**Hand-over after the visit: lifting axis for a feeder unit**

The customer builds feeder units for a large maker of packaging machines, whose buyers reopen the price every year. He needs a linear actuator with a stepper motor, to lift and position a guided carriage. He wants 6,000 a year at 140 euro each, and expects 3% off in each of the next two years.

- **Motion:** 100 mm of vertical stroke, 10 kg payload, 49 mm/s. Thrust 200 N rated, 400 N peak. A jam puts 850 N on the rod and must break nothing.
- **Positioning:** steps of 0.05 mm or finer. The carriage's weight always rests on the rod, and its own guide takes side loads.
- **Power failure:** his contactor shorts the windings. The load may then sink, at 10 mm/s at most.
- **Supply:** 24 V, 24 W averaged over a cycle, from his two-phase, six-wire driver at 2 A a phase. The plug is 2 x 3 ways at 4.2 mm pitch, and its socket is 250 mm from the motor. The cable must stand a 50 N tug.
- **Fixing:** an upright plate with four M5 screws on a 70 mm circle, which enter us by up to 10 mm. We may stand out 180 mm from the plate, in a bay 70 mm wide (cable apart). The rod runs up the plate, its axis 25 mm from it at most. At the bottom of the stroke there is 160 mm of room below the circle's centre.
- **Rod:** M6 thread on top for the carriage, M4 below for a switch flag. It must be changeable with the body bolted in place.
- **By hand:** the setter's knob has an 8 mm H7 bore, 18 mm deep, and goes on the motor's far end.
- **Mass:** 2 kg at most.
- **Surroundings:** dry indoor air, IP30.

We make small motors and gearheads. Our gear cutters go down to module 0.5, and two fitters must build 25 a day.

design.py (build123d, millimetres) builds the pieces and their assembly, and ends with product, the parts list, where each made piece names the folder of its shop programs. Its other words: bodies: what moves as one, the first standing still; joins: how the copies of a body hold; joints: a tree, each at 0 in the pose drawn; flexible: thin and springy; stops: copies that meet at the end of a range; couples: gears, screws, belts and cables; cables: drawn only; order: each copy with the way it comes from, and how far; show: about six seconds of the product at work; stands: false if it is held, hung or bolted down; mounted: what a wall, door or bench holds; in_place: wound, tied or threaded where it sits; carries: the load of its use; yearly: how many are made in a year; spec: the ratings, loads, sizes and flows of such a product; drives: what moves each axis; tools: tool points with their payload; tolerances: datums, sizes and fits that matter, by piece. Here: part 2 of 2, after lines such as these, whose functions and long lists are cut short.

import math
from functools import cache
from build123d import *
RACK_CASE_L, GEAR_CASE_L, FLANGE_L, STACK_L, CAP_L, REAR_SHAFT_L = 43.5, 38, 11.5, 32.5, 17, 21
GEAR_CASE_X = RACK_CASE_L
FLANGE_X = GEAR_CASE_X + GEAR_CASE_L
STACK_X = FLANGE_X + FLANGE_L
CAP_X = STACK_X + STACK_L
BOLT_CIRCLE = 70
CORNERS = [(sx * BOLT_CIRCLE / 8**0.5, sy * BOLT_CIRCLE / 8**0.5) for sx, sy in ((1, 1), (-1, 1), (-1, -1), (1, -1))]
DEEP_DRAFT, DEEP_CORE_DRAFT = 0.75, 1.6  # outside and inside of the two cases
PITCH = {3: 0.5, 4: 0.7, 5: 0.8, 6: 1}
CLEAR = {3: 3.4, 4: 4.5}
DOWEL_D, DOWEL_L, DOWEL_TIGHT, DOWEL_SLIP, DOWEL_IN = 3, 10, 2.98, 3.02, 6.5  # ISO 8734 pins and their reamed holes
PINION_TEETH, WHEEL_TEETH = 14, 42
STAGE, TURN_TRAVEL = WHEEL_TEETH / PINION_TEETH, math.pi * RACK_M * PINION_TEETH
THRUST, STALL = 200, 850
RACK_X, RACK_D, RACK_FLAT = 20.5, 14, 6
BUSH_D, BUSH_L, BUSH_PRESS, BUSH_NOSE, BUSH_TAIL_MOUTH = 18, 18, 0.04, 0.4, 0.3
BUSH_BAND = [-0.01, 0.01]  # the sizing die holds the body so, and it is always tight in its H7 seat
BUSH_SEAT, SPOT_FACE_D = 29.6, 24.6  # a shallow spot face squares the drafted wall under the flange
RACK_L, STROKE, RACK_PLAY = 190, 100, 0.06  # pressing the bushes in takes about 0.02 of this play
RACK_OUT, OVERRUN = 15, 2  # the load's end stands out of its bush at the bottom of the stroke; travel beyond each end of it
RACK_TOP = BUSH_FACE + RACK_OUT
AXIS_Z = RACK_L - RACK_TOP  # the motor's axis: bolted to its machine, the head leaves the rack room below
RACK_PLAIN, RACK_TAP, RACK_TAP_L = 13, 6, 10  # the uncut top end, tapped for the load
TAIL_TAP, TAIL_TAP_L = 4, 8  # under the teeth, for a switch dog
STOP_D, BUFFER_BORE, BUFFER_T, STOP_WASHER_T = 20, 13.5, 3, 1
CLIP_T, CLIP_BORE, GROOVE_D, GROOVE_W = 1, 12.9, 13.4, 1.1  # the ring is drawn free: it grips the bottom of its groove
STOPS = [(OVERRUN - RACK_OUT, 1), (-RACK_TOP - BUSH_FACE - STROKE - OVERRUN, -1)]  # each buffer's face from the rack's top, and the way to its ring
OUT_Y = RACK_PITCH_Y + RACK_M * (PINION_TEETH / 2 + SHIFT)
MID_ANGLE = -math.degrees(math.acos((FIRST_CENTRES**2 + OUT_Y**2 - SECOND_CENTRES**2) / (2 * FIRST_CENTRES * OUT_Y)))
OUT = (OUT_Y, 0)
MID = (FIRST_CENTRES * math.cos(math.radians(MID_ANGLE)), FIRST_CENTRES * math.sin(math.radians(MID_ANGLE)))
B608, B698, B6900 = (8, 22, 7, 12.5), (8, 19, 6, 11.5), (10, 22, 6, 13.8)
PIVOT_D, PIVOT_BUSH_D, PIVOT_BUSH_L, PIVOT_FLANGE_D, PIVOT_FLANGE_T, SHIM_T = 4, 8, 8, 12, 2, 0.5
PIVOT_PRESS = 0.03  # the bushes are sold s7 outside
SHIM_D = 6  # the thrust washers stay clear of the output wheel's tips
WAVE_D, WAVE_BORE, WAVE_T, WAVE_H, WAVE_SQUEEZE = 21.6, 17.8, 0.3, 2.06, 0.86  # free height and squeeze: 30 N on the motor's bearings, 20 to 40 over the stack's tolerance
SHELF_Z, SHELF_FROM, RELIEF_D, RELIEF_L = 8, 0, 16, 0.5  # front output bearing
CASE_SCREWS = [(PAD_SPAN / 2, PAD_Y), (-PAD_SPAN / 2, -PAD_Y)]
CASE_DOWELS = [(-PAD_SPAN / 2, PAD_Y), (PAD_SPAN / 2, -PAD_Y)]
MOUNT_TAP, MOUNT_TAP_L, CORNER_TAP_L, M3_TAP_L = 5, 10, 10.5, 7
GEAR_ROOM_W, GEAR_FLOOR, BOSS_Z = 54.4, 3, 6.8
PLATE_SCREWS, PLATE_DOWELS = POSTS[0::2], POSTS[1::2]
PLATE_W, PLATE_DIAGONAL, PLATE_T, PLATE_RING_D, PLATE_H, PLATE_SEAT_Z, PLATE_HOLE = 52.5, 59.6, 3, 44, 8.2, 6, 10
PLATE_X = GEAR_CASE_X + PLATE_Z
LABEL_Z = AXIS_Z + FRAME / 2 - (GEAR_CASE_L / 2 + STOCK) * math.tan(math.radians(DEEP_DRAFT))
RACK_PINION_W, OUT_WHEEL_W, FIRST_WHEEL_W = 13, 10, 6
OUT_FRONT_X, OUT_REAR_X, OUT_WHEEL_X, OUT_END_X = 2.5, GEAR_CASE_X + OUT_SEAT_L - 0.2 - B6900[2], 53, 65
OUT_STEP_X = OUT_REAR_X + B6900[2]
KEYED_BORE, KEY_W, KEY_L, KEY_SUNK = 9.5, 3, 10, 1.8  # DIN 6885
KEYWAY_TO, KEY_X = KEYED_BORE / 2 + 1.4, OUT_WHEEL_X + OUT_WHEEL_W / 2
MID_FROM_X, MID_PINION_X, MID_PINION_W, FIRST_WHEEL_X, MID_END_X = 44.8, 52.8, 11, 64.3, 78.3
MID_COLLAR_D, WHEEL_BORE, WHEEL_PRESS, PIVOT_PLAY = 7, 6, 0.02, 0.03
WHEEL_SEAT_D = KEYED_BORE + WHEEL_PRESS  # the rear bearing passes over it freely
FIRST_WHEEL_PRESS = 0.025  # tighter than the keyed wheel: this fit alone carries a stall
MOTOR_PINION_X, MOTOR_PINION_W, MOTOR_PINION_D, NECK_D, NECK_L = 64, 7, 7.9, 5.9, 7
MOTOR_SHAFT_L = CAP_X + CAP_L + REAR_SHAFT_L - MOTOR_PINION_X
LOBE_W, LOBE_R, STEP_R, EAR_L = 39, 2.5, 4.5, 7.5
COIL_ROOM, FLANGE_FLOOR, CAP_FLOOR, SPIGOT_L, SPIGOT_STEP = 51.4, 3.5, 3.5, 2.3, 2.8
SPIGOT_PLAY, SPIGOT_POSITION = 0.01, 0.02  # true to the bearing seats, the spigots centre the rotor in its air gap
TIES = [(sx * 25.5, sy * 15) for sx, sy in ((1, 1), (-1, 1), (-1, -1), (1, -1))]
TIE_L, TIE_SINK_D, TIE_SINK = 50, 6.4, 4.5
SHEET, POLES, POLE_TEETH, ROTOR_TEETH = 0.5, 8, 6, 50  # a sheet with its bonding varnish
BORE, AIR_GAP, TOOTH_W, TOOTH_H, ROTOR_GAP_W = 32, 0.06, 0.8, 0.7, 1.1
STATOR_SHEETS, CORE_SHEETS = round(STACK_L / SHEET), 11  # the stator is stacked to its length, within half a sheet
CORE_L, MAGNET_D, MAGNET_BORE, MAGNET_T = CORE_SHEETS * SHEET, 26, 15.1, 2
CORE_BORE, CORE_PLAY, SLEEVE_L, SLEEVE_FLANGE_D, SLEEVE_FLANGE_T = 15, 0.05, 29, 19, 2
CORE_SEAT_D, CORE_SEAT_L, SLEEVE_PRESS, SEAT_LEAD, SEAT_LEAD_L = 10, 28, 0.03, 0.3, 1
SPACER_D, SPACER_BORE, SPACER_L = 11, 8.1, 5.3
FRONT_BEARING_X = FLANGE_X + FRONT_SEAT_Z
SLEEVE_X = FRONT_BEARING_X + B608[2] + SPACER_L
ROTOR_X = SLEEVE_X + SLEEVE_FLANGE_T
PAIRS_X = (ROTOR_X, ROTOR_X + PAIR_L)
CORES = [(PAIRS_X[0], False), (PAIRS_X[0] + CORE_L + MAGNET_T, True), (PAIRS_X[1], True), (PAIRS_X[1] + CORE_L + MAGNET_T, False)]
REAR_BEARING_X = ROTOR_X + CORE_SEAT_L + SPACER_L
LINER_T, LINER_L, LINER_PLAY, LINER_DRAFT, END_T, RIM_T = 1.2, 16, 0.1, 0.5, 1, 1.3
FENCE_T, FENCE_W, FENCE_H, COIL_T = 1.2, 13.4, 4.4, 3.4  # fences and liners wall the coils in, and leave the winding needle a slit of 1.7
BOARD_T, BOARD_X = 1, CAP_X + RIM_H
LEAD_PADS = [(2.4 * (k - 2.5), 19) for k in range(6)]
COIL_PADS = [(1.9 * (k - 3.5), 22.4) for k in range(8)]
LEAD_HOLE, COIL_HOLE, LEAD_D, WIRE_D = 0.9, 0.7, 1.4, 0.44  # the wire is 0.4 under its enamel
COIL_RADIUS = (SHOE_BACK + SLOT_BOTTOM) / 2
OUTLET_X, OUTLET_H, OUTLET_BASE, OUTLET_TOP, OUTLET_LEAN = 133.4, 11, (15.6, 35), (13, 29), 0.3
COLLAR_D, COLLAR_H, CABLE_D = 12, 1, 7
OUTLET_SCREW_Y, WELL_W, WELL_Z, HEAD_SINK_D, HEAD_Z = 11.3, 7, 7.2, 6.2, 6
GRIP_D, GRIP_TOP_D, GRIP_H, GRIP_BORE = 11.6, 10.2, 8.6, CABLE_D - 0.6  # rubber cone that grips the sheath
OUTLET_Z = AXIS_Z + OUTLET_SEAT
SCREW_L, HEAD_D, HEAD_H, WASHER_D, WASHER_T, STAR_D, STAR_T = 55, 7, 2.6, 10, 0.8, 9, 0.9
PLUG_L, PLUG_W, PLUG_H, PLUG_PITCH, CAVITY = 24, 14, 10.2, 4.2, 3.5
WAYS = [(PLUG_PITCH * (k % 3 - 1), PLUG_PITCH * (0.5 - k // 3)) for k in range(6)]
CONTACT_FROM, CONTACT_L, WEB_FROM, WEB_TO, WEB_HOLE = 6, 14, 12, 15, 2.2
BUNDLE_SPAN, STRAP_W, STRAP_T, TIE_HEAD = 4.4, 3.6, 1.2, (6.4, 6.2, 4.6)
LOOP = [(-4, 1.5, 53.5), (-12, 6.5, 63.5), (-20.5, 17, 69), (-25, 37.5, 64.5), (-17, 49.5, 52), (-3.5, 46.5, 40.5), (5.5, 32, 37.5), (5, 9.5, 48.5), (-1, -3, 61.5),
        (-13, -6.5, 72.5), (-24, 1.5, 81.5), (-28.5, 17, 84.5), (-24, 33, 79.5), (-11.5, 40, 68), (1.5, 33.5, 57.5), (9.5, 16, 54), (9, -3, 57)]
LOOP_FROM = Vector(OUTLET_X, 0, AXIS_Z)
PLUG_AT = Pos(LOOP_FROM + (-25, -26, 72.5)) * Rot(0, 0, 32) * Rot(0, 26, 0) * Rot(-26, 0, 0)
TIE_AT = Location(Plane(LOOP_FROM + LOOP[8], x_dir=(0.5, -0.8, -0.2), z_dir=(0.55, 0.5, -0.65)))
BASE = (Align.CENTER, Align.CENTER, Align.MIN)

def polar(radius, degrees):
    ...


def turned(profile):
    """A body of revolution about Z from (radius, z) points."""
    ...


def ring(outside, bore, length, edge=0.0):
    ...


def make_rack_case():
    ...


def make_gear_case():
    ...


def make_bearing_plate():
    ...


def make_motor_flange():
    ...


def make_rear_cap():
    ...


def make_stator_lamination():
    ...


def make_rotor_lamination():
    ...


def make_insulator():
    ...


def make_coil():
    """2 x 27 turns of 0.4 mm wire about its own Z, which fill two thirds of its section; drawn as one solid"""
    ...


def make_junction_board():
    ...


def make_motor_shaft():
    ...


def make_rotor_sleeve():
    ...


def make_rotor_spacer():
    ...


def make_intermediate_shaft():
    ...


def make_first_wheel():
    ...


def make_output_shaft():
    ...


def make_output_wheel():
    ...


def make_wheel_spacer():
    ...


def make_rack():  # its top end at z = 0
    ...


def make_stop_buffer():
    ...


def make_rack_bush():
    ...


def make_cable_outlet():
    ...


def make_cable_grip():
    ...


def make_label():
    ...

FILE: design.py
# ---- Bought parts


def make_inner_ring(size):
    with BuildPart() as inner:
        add(ring(size[3], size[0], size[2]))
        with Locations((0, 0, size[2] / 2)):  # raceway
            Torus(size[3] / 2 + 0.15 * size[2], 0.25 * size[2] + 0.01, mode=Mode.SUBTRACT)
    return inner.part


def make_outer_ring(size):
    with BuildPart() as outer:
        add(ring(size[1], size[3] + 0.4, size[2]))
        with Locations((0, 0, 0), (0, 0, size[2])):  # the shields lie below the rings' faces
            Cylinder(size[1] / 2 - 0.09 * size[1], 0.6, mode=Mode.SUBTRACT)
        with Locations((0, 0, size[2] / 2)):  # the track of the balls
            Torus(size[3] / 2 + 0.15 * size[2], 0.25 * size[2])
    return outer.part


def make_pivot_bush():
    with BuildPart() as bush:
        with Locations((0, 0, PIVOT_FLANGE_T - PIVOT_BUSH_L)):
            Cylinder((PIVOT_BUSH_D + PIVOT_PRESS) / 2, PIVOT_BUSH_L, align=BASE)
        Cylinder(PIVOT_FLANGE_D / 2, PIVOT_FLANGE_T, align=BASE)
        Hole(PIVOT_D / 2)
        rims = bush.edges().filter_by(GeomType.CIRCLE).group_by(Axis.Z)
        chamfer(rims[0] + rims[-1], 0.2)
    return bush.part


def make_wave_washer():
    def crest(radius):
        wave = (WAVE_H - WAVE_T) / 2
        return Edge.make_spline([(*polar(radius, a), wave + wave * math.cos(math.radians(3 * a))) for a in range(0, 360, 10)], periodic=True)

    with BuildPart() as washer:
        extrude(Face.make_surface_from_curves(crest(WAVE_BORE / 2), crest(WAVE_D / 2)), amount=WAVE_T, dir=(0, 0, 1))
    return washer.part


def make_circlip():
    inner, lug, back, wide, gap, hole = CLIP_BORE / 2, 3.5, 2.1, 3.4, 1.8, 1.7
    across = (gap + wide) / 2
    with BuildPart() as clip:
        with BuildSketch():
            with Locations((0, 0.2 * back)):
                Circle(inner + 0.8 * back)
            with Locations((-across, -0.6 * inner), (across, -0.6 * inner)):
                Rectangle(wide, inner + lug, align=(Align.CENTER, Align.MAX))
            Circle(inner + lug, mode=Mode.INTERSECT)
            Circle(inner, mode=Mode.SUBTRACT)
            Rectangle(gap, inner + 2 * lug, align=(Align.CENTER, Align.MAX), mode=Mode.SUBTRACT)
            with Locations([(x, -math.sqrt((inner + lug - hole) ** 2 - across**2)) for x in (-across, across)]):
                Circle(hole / 2, mode=Mode.SUBTRACT)
        extrude(amount=CLIP_T)
    return clip.part


def make_key():
    with BuildPart() as key:
        with BuildSketch():
            SlotOverall(KEY_L, KEY_W)
        extrude(amount=KEY_W)
        chamfer(key.edges().filter_by(Plane.XY), 0.2)
    return key.part


def make_dowel():
    return turned([(0, 0), (DOWEL_D / 2 - 0.15, 0), (DOWEL_D / 2, 0.5), (DOWEL_D / 2, DOWEL_L - 0.3), (DOWEL_D / 2 - 0.3, DOWEL_L), (0, DOWEL_L)])


def make_pan_screw(d, length, head_d, head_h):
    with BuildPart() as screw:
        Cylinder(head_d / 2, head_h, align=BASE)
        fillet(screw.edges().sort_by(Axis.Z)[-1], 0.6 * head_h)
        add(turned([(0, 0), (d / 2, 0), (d / 2, 0.12 * d - length), (0.38 * d, -length), (0, -length)]))
        with BuildSketch(Plane.XY.offset(head_h)):  # cross recess
            Rectangle(0.55 * head_d, 0.13 * head_d)
            Rectangle(0.13 * head_d, 0.55 * head_d)
        extrude(amount=-0.6 * head_h, mode=Mode.SUBTRACT)
    return screw.part


def make_cap_screw(length):
    with BuildPart() as screw:
        add(turned([(0, 3), (2.5, 3), (2.75, 2.7), (2.75, 0), (1.5, 0), (1.5, 0.36 - length), (1.15, -length), (0, -length)]))
        with BuildSketch(Plane.XY.offset(3)):
            RegularPolygon(2.5 / 2, 6, major_radius=False)
        extrude(amount=-1.65, mode=Mode.SUBTRACT)
    return screw.part


def make_star_washer():
    with BuildPart() as washer:
        add(ring(STAR_D, 4.3, STAR_T))
        with PolarLocations(STAR_D / 2, 10):
            Box(2.4, 1.1, 3 * STAR_T, mode=Mode.SUBTRACT)
    return washer.part


def make_plug():
    """Cap housing, its mating face at x = 0: six cavities, two of them keyed, two panel ears and a latch catch."""
    with BuildPart() as plug:
        Box(PLUG_L, PLUG_W, PLUG_H, align=(Align.MIN, Align.CENTER, Align.CENTER))
        with Locations((PLUG_L, 0, 0)):  # panel stops
            Box(7, PLUG_W, PLUG_H + 1.6, align=(Align.MAX, Align.CENTER, Align.CENTER))
        fillet(plug.edges().filter_by(Axis.X), 0.4)
        with Locations((12.5, 0, -PLUG_H / 2)):  # keying rib
            Box(2, PLUG_W, 2.2, align=(Align.MIN, Align.CENTER, Align.CENTER))
        with BuildSketch(Plane.XZ):  # latch catch
            Polygon((0.5, PLUG_H / 2), (2, PLUG_H / 2 + 1.3), (3.5, PLUG_H / 2 + 1.3), (3.5, PLUG_H / 2), align=None)
        extrude(amount=1.6, both=True)
        with BuildSketch():  # panel ears
            ear = [(9.5, 0), (10.5, 1.6), (16, 3), (16, 2), (PLUG_L + 0.5, 2), (PLUG_L + 0.5, 1), (12.5, 0.7), (12.5, 0)]
            Polygon(*[(x, -PLUG_W / 2 - y) for x, y in ear], align=None)
            mirror(about=Plane.XZ)
        extrude(amount=2.4, both=True)
        with BuildSketch(Plane.YZ) as cavities:
            with Locations(WAYS):
                Rectangle(CAVITY, CAVITY)
            chamfer(cavities.faces().sort_by_distance((-PLUG_PITCH, PLUG_PITCH / 2, 0))[0].vertices().group_by(Axis.Y)[0]
                    + cavities.faces().sort_by_distance((PLUG_PITCH, -PLUG_PITCH / 2, 0))[0].vertices().group_by(Axis.X)[0], 0.9)
        extrude(amount=WEB_FROM, mode=Mode.SUBTRACT)
        for x, d in ((WEB_FROM, WEB_HOLE), (WEB_TO, WEB_HOLE + 0.8)):
            with BuildSketch(Plane.YZ.offset(x)):
                with Locations(WAYS):
                    Circle(d / 2)
            extrude(amount=PLUG_L, mode=Mode.SUBTRACT)
    return plug.part


def make_contact():
    """Crimp pin, its tip at z = 0. The housing's web stands between its lances, drawn as a cone, and its barrel"""
    lance, barrel = WEB_FROM - CONTACT_FROM, WEB_TO - CONTACT_FROM
    return turned([(0, 0), (0.3, 0), (0.6, 0.8), (0.6, lance - 2.5), (WEB_HOLE / 2 + 0.3, lance), (WEB_HOLE / 2, lance), (WEB_HOLE / 2, barrel),
                   (WEB_HOLE / 2 + 0.3, barrel), (WEB_HOLE / 2 + 0.3, CONTACT_L), (0, CONTACT_L)])


def make_cable_tie():
    """Drawn tight round the sheath, at its origin, and the six leads beside it."""
    with BuildPart() as tie:
        with BuildSketch():
            with Locations((BUNDLE_SPAN / 2, 0)):
                SlotCenterToCenter(BUNDLE_SPAN, CABLE_D + 2 * STRAP_T)
                SlotCenterToCenter(BUNDLE_SPAN, CABLE_D, mode=Mode.SUBTRACT)
        extrude(amount=STRAP_W / 2, both=True)
        with Locations(Pos(BUNDLE_SPAN, 0) * Rot(0, 0, 35) * Pos((CABLE_D + TIE_HEAD[2]) / 2 + 0.3, 0)):
            with BuildPart(mode=Mode.PRIVATE) as head:
                Box(TIE_HEAD[2], TIE_HEAD[0], TIE_HEAD[1])
                fillet(head.edges(), 0.7)
                Box(2 * STRAP_T, TIE_HEAD[0], STRAP_W, mode=Mode.SUBTRACT)
                with Locations((1.2, -TIE_HEAD[0] / 2, 1)):  # the stub of the tail
                    Box(STRAP_T, 5, STRAP_W / 2)
            add(head.part)
    return tie.part


# ---- Placing


def at(x, across=(0, 0), turn=0.0):
    """A piece on a shaft line, its own Z along the motor."""
    return Location(Plane((x, across[0], AXIS_Z + across[1]), x_dir=(0, 1, 0), z_dir=(1, 0, 0))) * Rot(0, 0, turn)


def point(x, across=(0, 0)):
    return [x, across[0], AXIS_Z + across[1]]


def meshed(turn, toward, teeth, other_teeth):
    """How far a gear is turned to mesh with one that is turned by turn; toward is its direction from that one."""
    return toward + 180 + 180 / other_teeth - (turn - toward) * teeth / other_teeth


def on_stops(beyond):
    """At both stops of the rack, so far beyond the buffer's face and looking outward."""
    return [Pos(RACK_X, 0, AXIS_Z + RACK_TOP + z) * Rot(0, 90 - 90 * way, 0) * Pos(0, 0, beyond) for z, way in STOPS]


FLIP, TURN_OVER = Rot(0, 180, 0), Pos(0, 0, SHEET) * Rot(180, 0, 0)
MID_TURN = meshed(0, math.degrees(math.atan2(MID[1], MID[0] - OUT_Y)), WHEEL_TEETH, PINION_TEETH)
FIRST_WHEEL_TURN = meshed(0, MID_ANGLE, PINION_TEETH, WHEEL_TEETH)
EAR_X = FLANGE_X + EAR_L
WASHERS_X = [EAR_X + STAR_T * (corner == CORNERS[1]) for corner in CORNERS]

if __name__ == "__main__":
    stator_lamination, rotor_lamination = make_stator_lamination(), make_rotor_lamination()
    insulator, coil, rack_bush, spacer, pivot_bush, dowel, contact = make_insulator(), make_coil(), make_rack_bush(), make_rotor_spacer(), make_pivot_bush(), make_dowel(), make_contact()
    motor_inner, motor_outer = make_inner_ring(B608), make_outer_ring(B608)
    buffer, stop_washer, circlip = make_stop_buffer(), ring(STOP_D, RACK_D + 0.06, STOP_WASHER_T), make_circlip()
    magnet, thrust_washer, washer = ring(MAGNET_D, MAGNET_BORE, MAGNET_T), ring(SHIM_D, PIVOT_D + 0.06, SHIM_T), ring(WASHER_D, CLEAR[4], WASHER_T)
    corner_screw, case_screw = make_pan_screw(4, SCREW_L, HEAD_D, HEAD_H), make_cap_screw(8)
    tie_screw, outlet_screw = make_pan_screw(3, TIE_L, 5.5, 2), make_pan_screw(3, 10, 5.6, 2.4)
    assembly = Compound(children=[
        at(0) * make_rack_case(),  # Rack case-1
        *[Pos(RACK_X, 0, AXIS_Z) * Rot(0, a, 0) * Pos(0, 0, BUSH_SEAT) * rack_bush for a in (0, 180)],  # Rack bush
        Pos(RACK_X, 0, AXIS_Z + RACK_TOP) * make_rack(),  # Rack-1
        *[place * buffer for place in on_stops(0)],  # Stop buffer
        *[place * stop_washer for place in on_stops(BUFFER_T)],  # Stop washer
        *[place * Rot(0, 0, 180) * circlip for place in on_stops(BUFFER_T + STOP_WASHER_T)],  # Circlip
        at(OUT_FRONT_X, OUT) * make_output_shaft(),  # Output shaft-1
        at(OUT_FRONT_X, OUT) * make_inner_ring(B698),  # Output bearing inner ring-1
        at(OUT_FRONT_X, OUT) * make_outer_ring(B698),  # Output bearing outer ring-1
        at(OUT_REAR_X, OUT) * make_inner_ring(B6900),  # Wheel bearing inner ring-1
        at(OUT_REAR_X, OUT) * make_outer_ring(B6900),  # Wheel bearing outer ring-1
        at(OUT_STEP_X, OUT) * make_wheel_spacer(),  # Wheel spacer-1
        at(KEY_X, OUT) * Pos(KEYED_BORE / 2 - KEY_SUNK, 0, 0) * Rot(0, 90, 0) * make_key(),  # Key-1
        at(OUT_WHEEL_X, OUT) * make_output_wheel(),  # Output wheel-1
        at(GEAR_CASE_X) * make_gear_case(),  # Gear case-1
        Pos(GEAR_CASE_X + GEAR_CASE_L / 2, 0, LABEL_Z) * Rot(0, -DEEP_DRAFT, 0) * make_label(),  # Label-1
        *[at(GEAR_CASE_X - DOWEL_IN, p) * dowel for p in CASE_DOWELS] + [at(PLATE_X - DOWEL_IN, p) * dowel for p in PLATE_DOWELS],  # Dowel
        *[at(GEAR_CASE_X + GEAR_FLOOR, p) * case_screw for p in CASE_SCREWS] + [at(PLATE_X + PLATE_T, p) * case_screw for p in PLATE_SCREWS],  # Case screw
        *[place * pivot_bush for place in (at(GEAR_CASE_X + BOSS_Z, MID), at(PLATE_X, MID) * FLIP)],  # Pivot bush
        at(MID_FROM_X, MID, MID_TURN) * make_intermediate_shaft(),  # Intermediate shaft-1
        at(FIRST_WHEEL_X, MID, FIRST_WHEEL_TURN) * make_first_wheel(),  # First wheel-1
        *[at(x, MID) * thrust_washer for x in (MID_PINION_X - SHIM_T, FIRST_WHEEL_X + FIRST_WHEEL_W)],  # Thrust washer
        at(PLATE_X) * make_bearing_plate(),  # Bearing plate-1
        at(FLANGE_X) * make_motor_flange(),  # Motor flange-1
        *[at(STACK_X + k * SHEET) * stator_lamination for k in range(STATOR_SHEETS)],  # Stator lamination
        *[place * insulator for place in (at(STACK_X) * FLIP, at(CAP_X))],  # Insulator
        *[at(STACK_X + STACK_L / 2, turn=k * 360 / POLES) * Pos(COIL_RADIUS, 0, 0) * Rot(0, 90, 0) * coil for k in range(POLES)],  # Coil
        at(BOARD_X) * make_junction_board(),  # Junction board-1
        at(MOTOR_PINION_X) * make_motor_shaft(),  # Motor shaft-1
        at(SLEEVE_X) * make_rotor_sleeve(),  # Rotor sleeve-1
        *[at(x + k * SHEET) * (TURN_OVER if over else Pos()) * rotor_lamination for x, over in CORES for k in range(CORE_SHEETS)],  # Rotor lamination
        *[at(x + CORE_L) * magnet for x in PAIRS_X],  # Magnet
        *[at(x - SPACER_L) * spacer for x in (SLEEVE_X, REAR_BEARING_X)],  # Rotor spacer
        *[at(x) * motor_inner for x in (FRONT_BEARING_X, REAR_BEARING_X)],  # Motor bearing inner ring
        *[at(x) * motor_outer for x in (FRONT_BEARING_X, REAR_BEARING_X)],  # Motor bearing outer ring
        at(REAR_BEARING_X + B608[2] - WAVE_SQUEEZE / 2) * make_wave_washer(),  # Wave washer-1
        at(CAP_X) * make_rear_cap(),  # Rear cap-1
        *[at(CAP_X + CAP_L - TIE_SINK, p) * tie_screw for p in TIES],  # Tie screw
        at(EAR_X, CORNERS[1]) * make_star_washer(),  # Earthing washer-1
        *[at(x, p) * washer for x, p in zip(WASHERS_X, CORNERS)],  # Washer
        *[at(x + WASHER_T, p) * corner_screw for x, p in zip(WASHERS_X, CORNERS)],  # Corner screw
        Pos(OUTLET_X, 0, OUTLET_Z) * make_cable_grip(),  # Cable grip-1
        Pos(OUTLET_X, 0, OUTLET_Z) * make_cable_outlet(),  # Cable outlet-1
        *[Pos(OUTLET_X, y, OUTLET_Z + HEAD_Z) * outlet_screw for y in (-OUTLET_SCREW_Y, OUTLET_SCREW_Y)],  # Outlet screw
        PLUG_AT * make_plug(),  # Plug-1
        *[PLUG_AT * Pos(CONTACT_FROM, *way) * Rot(0, 90, 0) * contact for way in WAYS],  # Contact
        TIE_AT * make_cable_tie(),  # Cable tie-1
    ])


def copies(piece, first, last=None):
    """Piece-1 to Piece-first, or Piece-first to Piece-last."""
    return [f"{piece}-{k}" for k in (range(first, last + 1) if last else range(1, first + 1))]


def made(material, finish, name):
    return {"folder": name.lower().replace(" ", "_"), "material": material, "finish": finish}


def band(d, z, size, **more):
    """The tolerance of a diameter about a piece's own Z."""
    return {"at": [0, 0, z], "d": d, "size": size, **more}


def cable(d, finish, start, way_in, points, way_out):
    """A cable through points, which runs on smoothly between its two end directions."""
    stops = [Vector(*p) for p in (start, *points)]
    ways = [Vector(*way_in), *((b - a).normalized() + (c - b).normalized() for a, b, c in zip(stops, stops[1:], stops[2:])), Vector(*way_out)]
    return {"d": d, "finish": finish, "through": [["frame", list(p), list(w.normalized())] for p, w in zip(stops, ways)]}


def one_by_one(names, way, travel):
    return [{"put": [name], "from": way, "travel": travel} for name in names]


def together(names, way, travel):
    return {"put": names, "from": way, "travel": travel}


PAINT, STEEL, CASE_STEEL = "#363b43 paint", "bright steel", "case-hardening steel 16MnCr5"
REAR, FRONT, UP, DOWN = [1, 0, 0], [-1, 0, 0], [0, 0, 1], [0, 0, -1]
STATOR, ROTOR = copies("Stator lamination", STATOR_SHEETS), copies("Rotor lamination", len(CORES) * CORE_SHEETS)
CORE = [ROTOR[k:k + CORE_SHEETS] for k in range(0, len(ROTOR), CORE_SHEETS)]
PLUG_WAY = list((PLUG_AT * Pos(1, 0, 0)).position - PLUG_AT.position)
SHEATH = [LOOP_FROM + p for p in LOOP]
SHEATH_END = Plane(SHEATH[-1], x_dir=(1, 0, 0.2), z_dir=(-0.1, -0.9, 0.4))
# Each lead in the order of the board's pads (B, A, A common, A return, B common, B return): colour, way of the plug, place in the sheath
LEADS = [("#c8323c", 3, 0), ("black", 2, 3), ("yellow", 1, 2), ("green", 5, 4), ("white", 4, 5), ("#1f6f9f", 0, 1)]
PHASES = ([2, 4, 6, 0], [3, 5, 7, 1])  # the poles of phases A and B, as they are wound
COIL_ENDS = [3, 3, 2, 2, 0, 0, 1, 1]  # the pole whose wire goes to each of the board's coil pads
COIL_REAR, COIL_FRONT = CAP_X + END_T + COIL_T, STACK_X - END_T - COIL_T


def inner_lead(k):
    """From its pad up through the cap's notch into the sheath."""
    y, z = LEAD_PADS[k]
    dx, dy = polar(1.6, (240, 300, 0, 180, 60, 120)[k])
    way = [point(OUTLET_X + 1.8 + dx / 2, (0.4 * y, z + 4)), (OUTLET_X + dx + 0.9, dy, OUTLET_Z - 2.5), (OUTLET_X + dx + 0.3, dy, OUTLET_Z + 1)]
    return cable(LEAD_D, LEADS[k][0] + " plastic", point(BOARD_X + BOARD_T, (y, z)), (0.8, -0.08 * y, 0.6), way, UP)


def outer_lead(colour, way, place):
    """From the sheath's end through the tie to its contact."""
    start = SHEATH_END.from_local_coords((*polar(2, 60 * place), -1))
    tied = (TIE_AT * Pos(BUNDLE_SPAN + 0.9, 0) * Pos(*polar(1.4, -60 * place - 20))).position
    mouth, crimp = ((PLUG_AT * Pos(x, *WAYS[way])).position for x in (PLUG_L + 0.5, CONTACT_FROM + CONTACT_L))
    return cable(LEAD_D, colour + " plastic", start, SHEATH_END.z_dir, [tied, mouth, crimp], [-v for v in PLUG_WAY])


def coil_end(pad, pole, k):
    """A strand from its coil over the end turns and the board's face to its pad."""
    angle = pole * 360 / POLES + (6 if k % 2 else -6)
    start, end = point(COIL_REAR - 0.2, polar(COIL_RADIUS, angle)), point(BOARD_X, pad)
    over = [point(COIL_REAR + 0.25, polar(COIL_RADIUS - 0.6 * (k % 2), a)) for a in range(int(angle) + 15, 70, 15)] if pole < 2 else []
    return cable(WIRE_D, "copper", start, Vector(*(over or [end])[0]) - Vector(*start), [*over, end], Vector(*end) - Vector(*(over or [start])[-1]))


def coil_link(pole):
    """Both strands, from one pole of a phase over the front end turns to its next."""
    angle, r = pole * 360 / POLES, COIL_RADIUS + (1 if pole % 2 else -1)
    way = [point(COIL_FRONT - lift, polar(r, angle + a)) for a, lift in ((5, 0), (25, 1), (45, 1), (65, 1), (85, 0))]
    return cable(2 * WIRE_D, "copper", way[0], Vector(*way[1]) - Vector(*way[0]), way[1:], Vector(*way[-1]) - Vector(*way[-2]))


product = {
    "name": "Linear head with 60 mm stepper motor",
    "yearly": 6000,
    "pieces": {
        **{name: made(material, finish, name) for name, material, finish in (
            ("Rack case", "aluminium A380", PAINT), ("Gear case", "aluminium A380", PAINT), ("Motor flange", "aluminium A380", PAINT), ("Rear cap", "aluminium A380", PAINT),
            ("Bearing plate", "aluminium A380", "aluminium"), ("Rack bush", "sintered bronze", "#8a8074 metal"), ("Rack", "steel C45", STEEL),
            ("Output shaft", CASE_STEEL, STEEL), ("Output wheel", CASE_STEEL, STEEL), ("Intermediate shaft", CASE_STEEL, STEEL), ("First wheel", CASE_STEEL, STEEL), ("Motor shaft", CASE_STEEL, STEEL),
            ("Stator lamination", "electrical steel M400-50A", "#1c1b1a paint"), ("Rotor lamination", "electrical steel M400-50A", "steel"), ("Stop buffer", "rubber NBR", "black rubber"),
            ("Rotor sleeve", "aluminium 6061-T6", "aluminium"), ("Rotor spacer", "aluminium 6061-T6", "aluminium"), ("Wheel spacer", "aluminium 6061-T6", "aluminium"),
            ("Insulator", "PA6-GF30", "white plastic"), ("Junction board", "FR4", "green"), ("Cable outlet", "PA6-GF30", "black plastic"), ("Cable grip", "rubber NBR", "black rubber"),
            ("Label", "PET", "#b9bab4 plastic"))},
        "Coil": {"bought": "enamelled copper wire 0.4 mm, class B, wound 2 x 27 turns", "material": "copper", "finish": "copper", "grams": 5.8},
        "Magnet": {"bought": "ring magnet 26 x 15.1 x 2, ground to order, magnetised along, neodymium N35SH", "material": "neodymium", "finish": "nickel", "grams": 5.3},

        "Motor bearing inner ring": {"bought": "BEARING 608"}, "Motor bearing outer ring": {"bought": "BEARING 608"},
        "Output bearing inner ring": {"bought": "BEARING 698"}, "Output bearing outer ring": {"bought": "BEARING 698"},
        "Wheel bearing inner ring": {"bought": "BEARING 6900"}, "Wheel bearing outer ring": {"bought": "BEARING 6900"},
        "Pivot bush": {"bought": "flanged sintered bush 4 x 8 x 8, flange 12 x 2", "material": "sintered bronze SINT-A50, oil-soaked", "finish": "bronze", "grams": 2.82},
        "Thrust washer": {"bought": "precision shim ring 4 x 6 x 0.5, steel", "material": "steel strip, cold rolled", "finish": "steel", "grams": 0.06},
        "Stop washer": {"bought": "shim ring 14 x 20 x 1, steel, DIN 988", "material": "steel strip, cold rolled", "finish": "steel", "grams": 1.25},
        "Wave washer": {"bought": "wave spring washer for bearing 608, 21.6 x 17.8 x 0.3, free height 2.06, 30 N at 1.2", "material": "spring steel", "finish": STEEL, "grams": 0.277, "flexible": True},
        "Circlip": {"bought": "shaft circlip DIN 471 14 x 1, groove 13.4 x 1.1", "material": "spring steel", "finish": "blackened spring steel", "grams": 0.65, "flexible": True},
        "Key": {"bought": "parallel key DIN6885 A 3 x 3 x 10, steel C45", "material": "steel C45", "finish": STEEL, "grams": 0.66},
        "Dowel": {"bought": "hardened dowel pin 3 m6 x 10, steel, ISO 8734", "material": "hardened steel, 60 HRC", "finish": "ground steel", "grams": 0.55},
        "Case screw": {"bought": "ISO4762 M3x8"},
        "Tie screw": {"bought": f"pan head screw JIS B 1111 annex M3x{TIE_L}, cross recess", "material": "steel", "finish": "zinc steel", "grams": 2.8,
                      "threads": [{"male": True, "d": 3, "pitch": PITCH[3], "from": [0, 0, 0], "to": [0, 0, -TIE_L]}]},
        "Outlet screw": {"bought": "ISO7045 M3x10", "finish": "blackened steel"},
        "Corner screw": {"bought": f"pan head screw JIS B 1111 annex M4x{SCREW_L}, cross recess", "material": "steel", "finish": "zinc steel", "grams": 5.6,
                         "threads": [{"male": True, "d": 4, "pitch": PITCH[4], "from": [0, 0, 0], "to": [0, 0, -SCREW_L]}]},
        "Washer": {"bought": "plain washer JIS B 1256 4.5 x 10 x 0.8", "material": "steel", "finish": "zinc steel", "grams": 0.4},
        "Earthing washer": {"bought": "toothed lock washer JIS B 1251 M4", "material": "spring steel", "finish": "zinc steel", "grams": 0.2},
        "Plug": {"bought": "plug housing 2 x 3 ways, 4.2 mm pitch, with panel ears, 250 V 5 A", "material": "pa66", "finish": "#e9dfba plastic", "grams": 2.6},
        "Contact": {"bought": "crimp pin contact for AWG 22 with locking lances, tinned brass, 5 A", "material": "brass", "finish": "tin", "grams": 0.15},
        "Cable tie": {"bought": "cable tie 3.6 x 140, nylon, 180 N", "material": "pa66", "finish": "black plastic", "grams": 0.4, "flexible": True},
    },
    "bodies": {
        "frame": ["Rack case-1"],
        "rack": ["Rack-1", *copies("Stop buffer", 2), *copies("Stop washer", 2), *copies("Circlip", 2)],
        "output": ["Output shaft-1", "Output wheel-1", "Key-1", "Wheel spacer-1", "Output bearing inner ring-1", "Wheel bearing inner ring-1"],
        "intermediate": ["Intermediate shaft-1", "First wheel-1", *copies("Thrust washer", 2)],
        "rotor": ["Motor shaft-1", "Rotor sleeve-1", *ROTOR, *copies("Magnet", 2), *copies("Rotor spacer", 2), *copies("Motor bearing inner ring", 2)],
    },
    "joins": [
        *[[name, "Rack case-1", "press"] for name in copies("Rack bush", 2) + copies("Dowel", 2)],
        *[[name, "Gear case-1", "press"] for name in ["Pivot bush-1"] + copies("Dowel", 3, 4)],
        ["Pivot bush-2", "Bearing plate-1", "press"],
        *[[name, "Output shaft-1", "press"] for name in ("Output bearing inner ring-1", "Wheel bearing inner ring-1", "Output wheel-1")],
        *[[name, "Rack-1", "press"] for name in copies("Stop buffer", 2)],
        *[[name, "Rack-1", "clamp"] for name in copies("Circlip", 2)],
        ["First wheel-1", "Intermediate shaft-1", "press"],
        *[[name, "Motor shaft-1", "press"] for name in ["Rotor sleeve-1"] + copies("Motor bearing inner ring", 2)],
        *[[name, "Rotor sleeve-1", "glue"] for name in ROTOR],
        *[[f"Magnet-{k + 1}", sheet, "glue"] for k in (0, 1) for sheet in (CORE[2 * k][-1], CORE[2 * k + 1][0])],
        *[[a, b, "glue"] for stack in (STATOR, *CORE) for a, b in zip(stack, stack[1:])],  # sheets with bonding varnish, baked as a stack
        *[[name, "Insulator-2", "tie"] for name in copies("Coil", POLES)],  # wound on the poles over both insulators, and varnished
        ["Junction board-1", "Insulator-2", "glue"], ["Label-1", "Gear case-1", "glue"],
        *[[name, "Plug-1", "snap"] for name in copies("Contact", len(WAYS))],
    ],
    "tolerances": {
        "Rack bush": {"features": [band(BUSH_D + BUSH_PRESS, -BUSH_L / 2, BUSH_BAND)]},
        "Output shaft": {"features": [band(WHEEL_SEAT_D, KEY_X - OUT_FRONT_X, "js6")]},
        "Intermediate shaft": {"features": [band(WHEEL_BORE + FIRST_WHEEL_PRESS, FIRST_WHEEL_X - MID_FROM_X + FIRST_WHEEL_W / 2, "js6")]},
        "Motor shaft": {"features": [band(CORE_SEAT_D + SLEEVE_PRESS, ROTOR_X - MOTOR_PINION_X + CORE_SEAT_L / 2, "js6")]},
        "Rotor sleeve": {"features": [band(CORE_SEAT_D, SLEEVE_L / 2, "H6")]},
        **{name: {"features": [band(BORE - SPIGOT_PLAY, z, "h7", position=SPIGOT_POSITION)]} for name, z in (("Motor flange", FLANGE_L + SPIGOT_L / 2), ("Rear cap", -SPIGOT_L / 2))},
        "Stator lamination": {"features": [band(BORE, SHEET / 2, "H6")]},
        "Rotor lamination": {"features": [band(BORE - 2 * AIR_GAP, SHEET / 2, "h6")]},
    },
    "joints": [
        {"name": "stroke", "type": "slide", "on": "frame", "moves": "rack", "at": point(RACK_X), "axis": UP, "range": [-OVERRUN, STROKE + OVERRUN]},
        {"name": "output shaft", "type": "hinge", "on": "frame", "moves": "output", "at": point(OUT_REAR_X, OUT), "axis": REAR},
        {"name": "intermediate shaft", "type": "hinge", "on": "frame", "moves": "intermediate", "at": point(FIRST_WHEEL_X, MID), "axis": REAR},
        {"name": "rotor", "type": "hinge", "on": "frame", "moves": "rotor", "at": point(STACK_X + STACK_L / 2), "axis": REAR},
    ],
    "stops": [
        {"joint": "stroke", "at": -OVERRUN, "between": ["Stop buffer-1", "Rack bush-1"]},
        {"joint": "stroke", "at": STROKE + OVERRUN, "between": ["Stop buffer-2", "Rack bush-2"]},
    ],
    "couples": [
        {"follows": "output shaft", "drive": "stroke", "ratio": -360 / TURN_TRAVEL, "between": ["Output shaft-1", "Rack-1"]},
        {"follows": "intermediate shaft", "drive": "output shaft", "ratio": -STAGE, "between": ["Intermediate shaft-1", "Output wheel-1"]},
        {"follows": "rotor", "drive": "intermediate shaft", "ratio": -STAGE, "between": ["Motor shaft-1", "First wheel-1"]},
    ],
    # At its rated 2 A the motor steps against 0.54 N m, up to 600 rpm, and holds 0.77. The peak of 400 N takes 0.5 at most, and half of it is rated.
    # A stall gives 850 N, which teeth, key and bearings bear.
    "drives": [{"joint": "stroke", "by": ["Stator lamination-10", "Rotor lamination-7"], "rated": THRUST, "peak": 2 * THRUST, "speed": 49, "brake": False}],
    "tools": [{"on": "Rack-1", "at": point(RACK_X, (0, RACK_TOP)), "payload_kg": 10}],
    # Supply: one rail, 24 V 3 A, fused in the host's cabinet, which also holds the unipolar chopper driver (2 A a phase),
    # the home and limit switches and the stop button. Its cable meets Plug-1 (5 A a way).
    # The stop button, or a power cut, drops a contactor that cuts the driver off and shorts both phases at the plug's cable:
    # the motor then brakes, and 10 kg sinks at under 1 mm/s onto the upper buffer. A load that must stay put needs the host's own lock.
    # Phase A (black, yellow common, green) and phase B (red, white common, blue) run in six AWG 22 leads through the sheath
    # to the junction board, and from there to four coils each, wound in alternate senses: 1.4 ohm a half winding.
    # There is no brake, encoder or fan. The leads are unbroken, but are drawn only outside the sheath
    "cables": [
        cable(CABLE_D, "black rubber", (OUTLET_X, 0, OUTLET_Z), UP, [(OUTLET_X, 0, OUTLET_Z + GRIP_H), (OUTLET_X - 0.2, 0, OUTLET_Z + OUTLET_H + COLLAR_H + 1), *SHEATH], SHEATH_END.z_dir),
        *[inner_lead(k) for k in range(len(LEADS))],
        *[outer_lead(*lead) for lead in LEADS],
        *[coil_end(pad, pole, k) for k, (pad, pole) in enumerate(zip(COIL_PADS, COIL_ENDS))],
        *[coil_link(pole) for phase in PHASES for pole in phase[:-1]],
    ],
    # The gears and the rack are greased as they go in, and every screw is set with thread-locking compound.
    "order": [
        {"group": "stator", "steps": [
            {"put": STATOR[:1]}, *one_by_one(STATOR[1:], REAR, 5),  # on pins in the tie holes; the baked stack is honed, and painted outside only
            together(["Insulator-1"], FRONT, 20), together(["Insulator-2"], REAR, 20),
            *[{"put": [name], "in_place": "wound"} for name in copies("Coil", POLES)],
            # the board comes with its six leads soldered in, clipped and inspected; the coil ends are drawn through it and soldered on its open rear face
            together(["Junction board-1"], REAR, 5)]},
        *[{"group": f"core {k + 1}", "steps": [{"put": core[:1]}, *one_by_one(core[1:], REAR, 5)]} for k, core in enumerate(CORE)],
        {"group": "rotor", "steps": [
            {"put": ["Motor shaft-1"]}, together(["Rotor sleeve-1"], FRONT, 62),
            # the bonded rotor is ground on its journals before the bearings go on, and magnetised last
            *one_by_one(["@core 1", "Magnet-1", "@core 2", "@core 3", "Magnet-2", "@core 4", "Rotor spacer-2"], REAR, 72),
            together(["Motor bearing inner ring-2", "Motor bearing outer ring-2"], REAR, 40),
            together(["Rotor spacer-1"], FRONT, 35),
            together(["Motor bearing inner ring-1", "Motor bearing outer ring-1"], FRONT, 30)]},
        {"group": "plug", "steps": [{"put": ["Plug-1"]}, together(copies("Contact", len(WAYS)), PLUG_WAY, 20)]},
        {"group": "motor", "steps": [
            {"put": ["Motor flange-1"]}, together(["@stator"], REAR, 12), together(["@rotor"], REAR, 72),
            together(["Wave washer-1"], REAR, 30), together(["Rear cap-1"], REAR, 42), together(copies("Tie screw", 4), REAR, 56),
            together(["Cable grip-1"], UP, 10), together(["Cable outlet-1"], UP, 12), together(copies("Outlet screw", 2), UP, 16)]},
        {"group": "gear case", "steps": [{"put": ["Gear case-1"]}, together(["Pivot bush-1"], REAR, 40), together(copies("Dowel", 3, 4), REAR, 16),
                                         together(["Thrust washer-1"], REAR, 32)]},  # grease keeps it on its bush
        {"group": "intermediate", "steps": [
            {"put": ["Intermediate shaft-1"]}, together(["First wheel-1"], REAR, 16), together(["Thrust washer-2"], REAR, 10)]},
        {"group": "output", "steps": [
            {"put": ["Output shaft-1"]},
            together(["Output bearing inner ring-1", "Output bearing outer ring-1"], FRONT, 8),
            together(["Wheel bearing inner ring-1", "Wheel bearing outer ring-1"], REAR, 25), together(["Wheel spacer-1"], REAR, 18), together(["Key-1"], [0, 1, 0], 5),
            together(["@gear case"], REAR, 26), together(["Output wheel-1"], REAR, 35)]},  # the press bears on the shaft's front end, not on its bearings
        {"group": "plate", "steps": [{"put": ["Bearing plate-1"]}, together(["Pivot bush-2"], FRONT, 10)]},
        {"put": ["Rack case-1"]},
        together(["Rack bush-1"], UP, 20), together(["Rack bush-2"], DOWN, 20), together(copies("Dowel", 2), REAR, 10),
        together(["Rack-1"], DOWN, 80),  # in service it runs out at the top once its lower stop is off, and is fed back the same way, with nothing opened
        *[step for k, way in ((1, UP), (2, DOWN)) for step in one_by_one([f"Stop buffer-{k}", f"Stop washer-{k}", f"Circlip-{k}"], way, 15)],
        {"put": ["@output"], "path": [[SHELF_Z - OUT_FRONT_X + 0.05, 0, 0], [0, 3.4, 0], [40, 0, 0]]},  # its front bearing passes beside the rack's teeth
        together(copies("Case screw", 2), REAR, 45),
        together(["@intermediate"], REAR, 40), together(["@plate"], REAR, 14), together(copies("Case screw", 3, 4), REAR, 15),
        together(["@motor"], REAR, 22),
        # the toothed washer bites through the paint, and bonds the motor to the head and so to the machine
        together(["Earthing washer-1"], REAR, 56), together(copies("Washer", 4), REAR, 56), together(copies("Corner screw", 4), REAR, 110),
        together(["@plug"], [-v for v in PLUG_WAY], 10), {"put": ["Cable tie-1"], "in_place": "tied"}, together(["Label-1"], UP, 5),
    ],
    "show": [{"move": {"stroke": STROKE}, "seconds": 3.1}, {"move": {"stroke": 60}, "seconds": 1.3}, {"move": {"stroke": 0}, "seconds": 1.9}],
    "stands": False, "mounted": ["Rack case-1"],
    "carries": [{"on": ["Rack-1"], "newtons": THRUST}],
    "spec": {
        "grams": 1650,
        "size": [MOTOR_PINION_X + MOTOR_SHAFT_L, None, None],
        "mates": [["Rack case-1", f"PCD {BOLT_CIRCLE}"], ["Rack case-1", f"M{MOUNT_TAP}"], ["Rack-1", f"M{RACK_TAP}"], ["Rack-1", f"M{TAIL_TAP}"]],
        "work": [{"drive": "rotor", "by": "motor", "out": "stroke", "travel": TURN_TRAVEL / STAGE**2, "newtons": 2 * THRUST, "rated": 540}],
        "loads": [{"joint": "stroke", "newtons": STALL}],
        "volts": 24, "watts": 24, "ip": 30,
    },
}
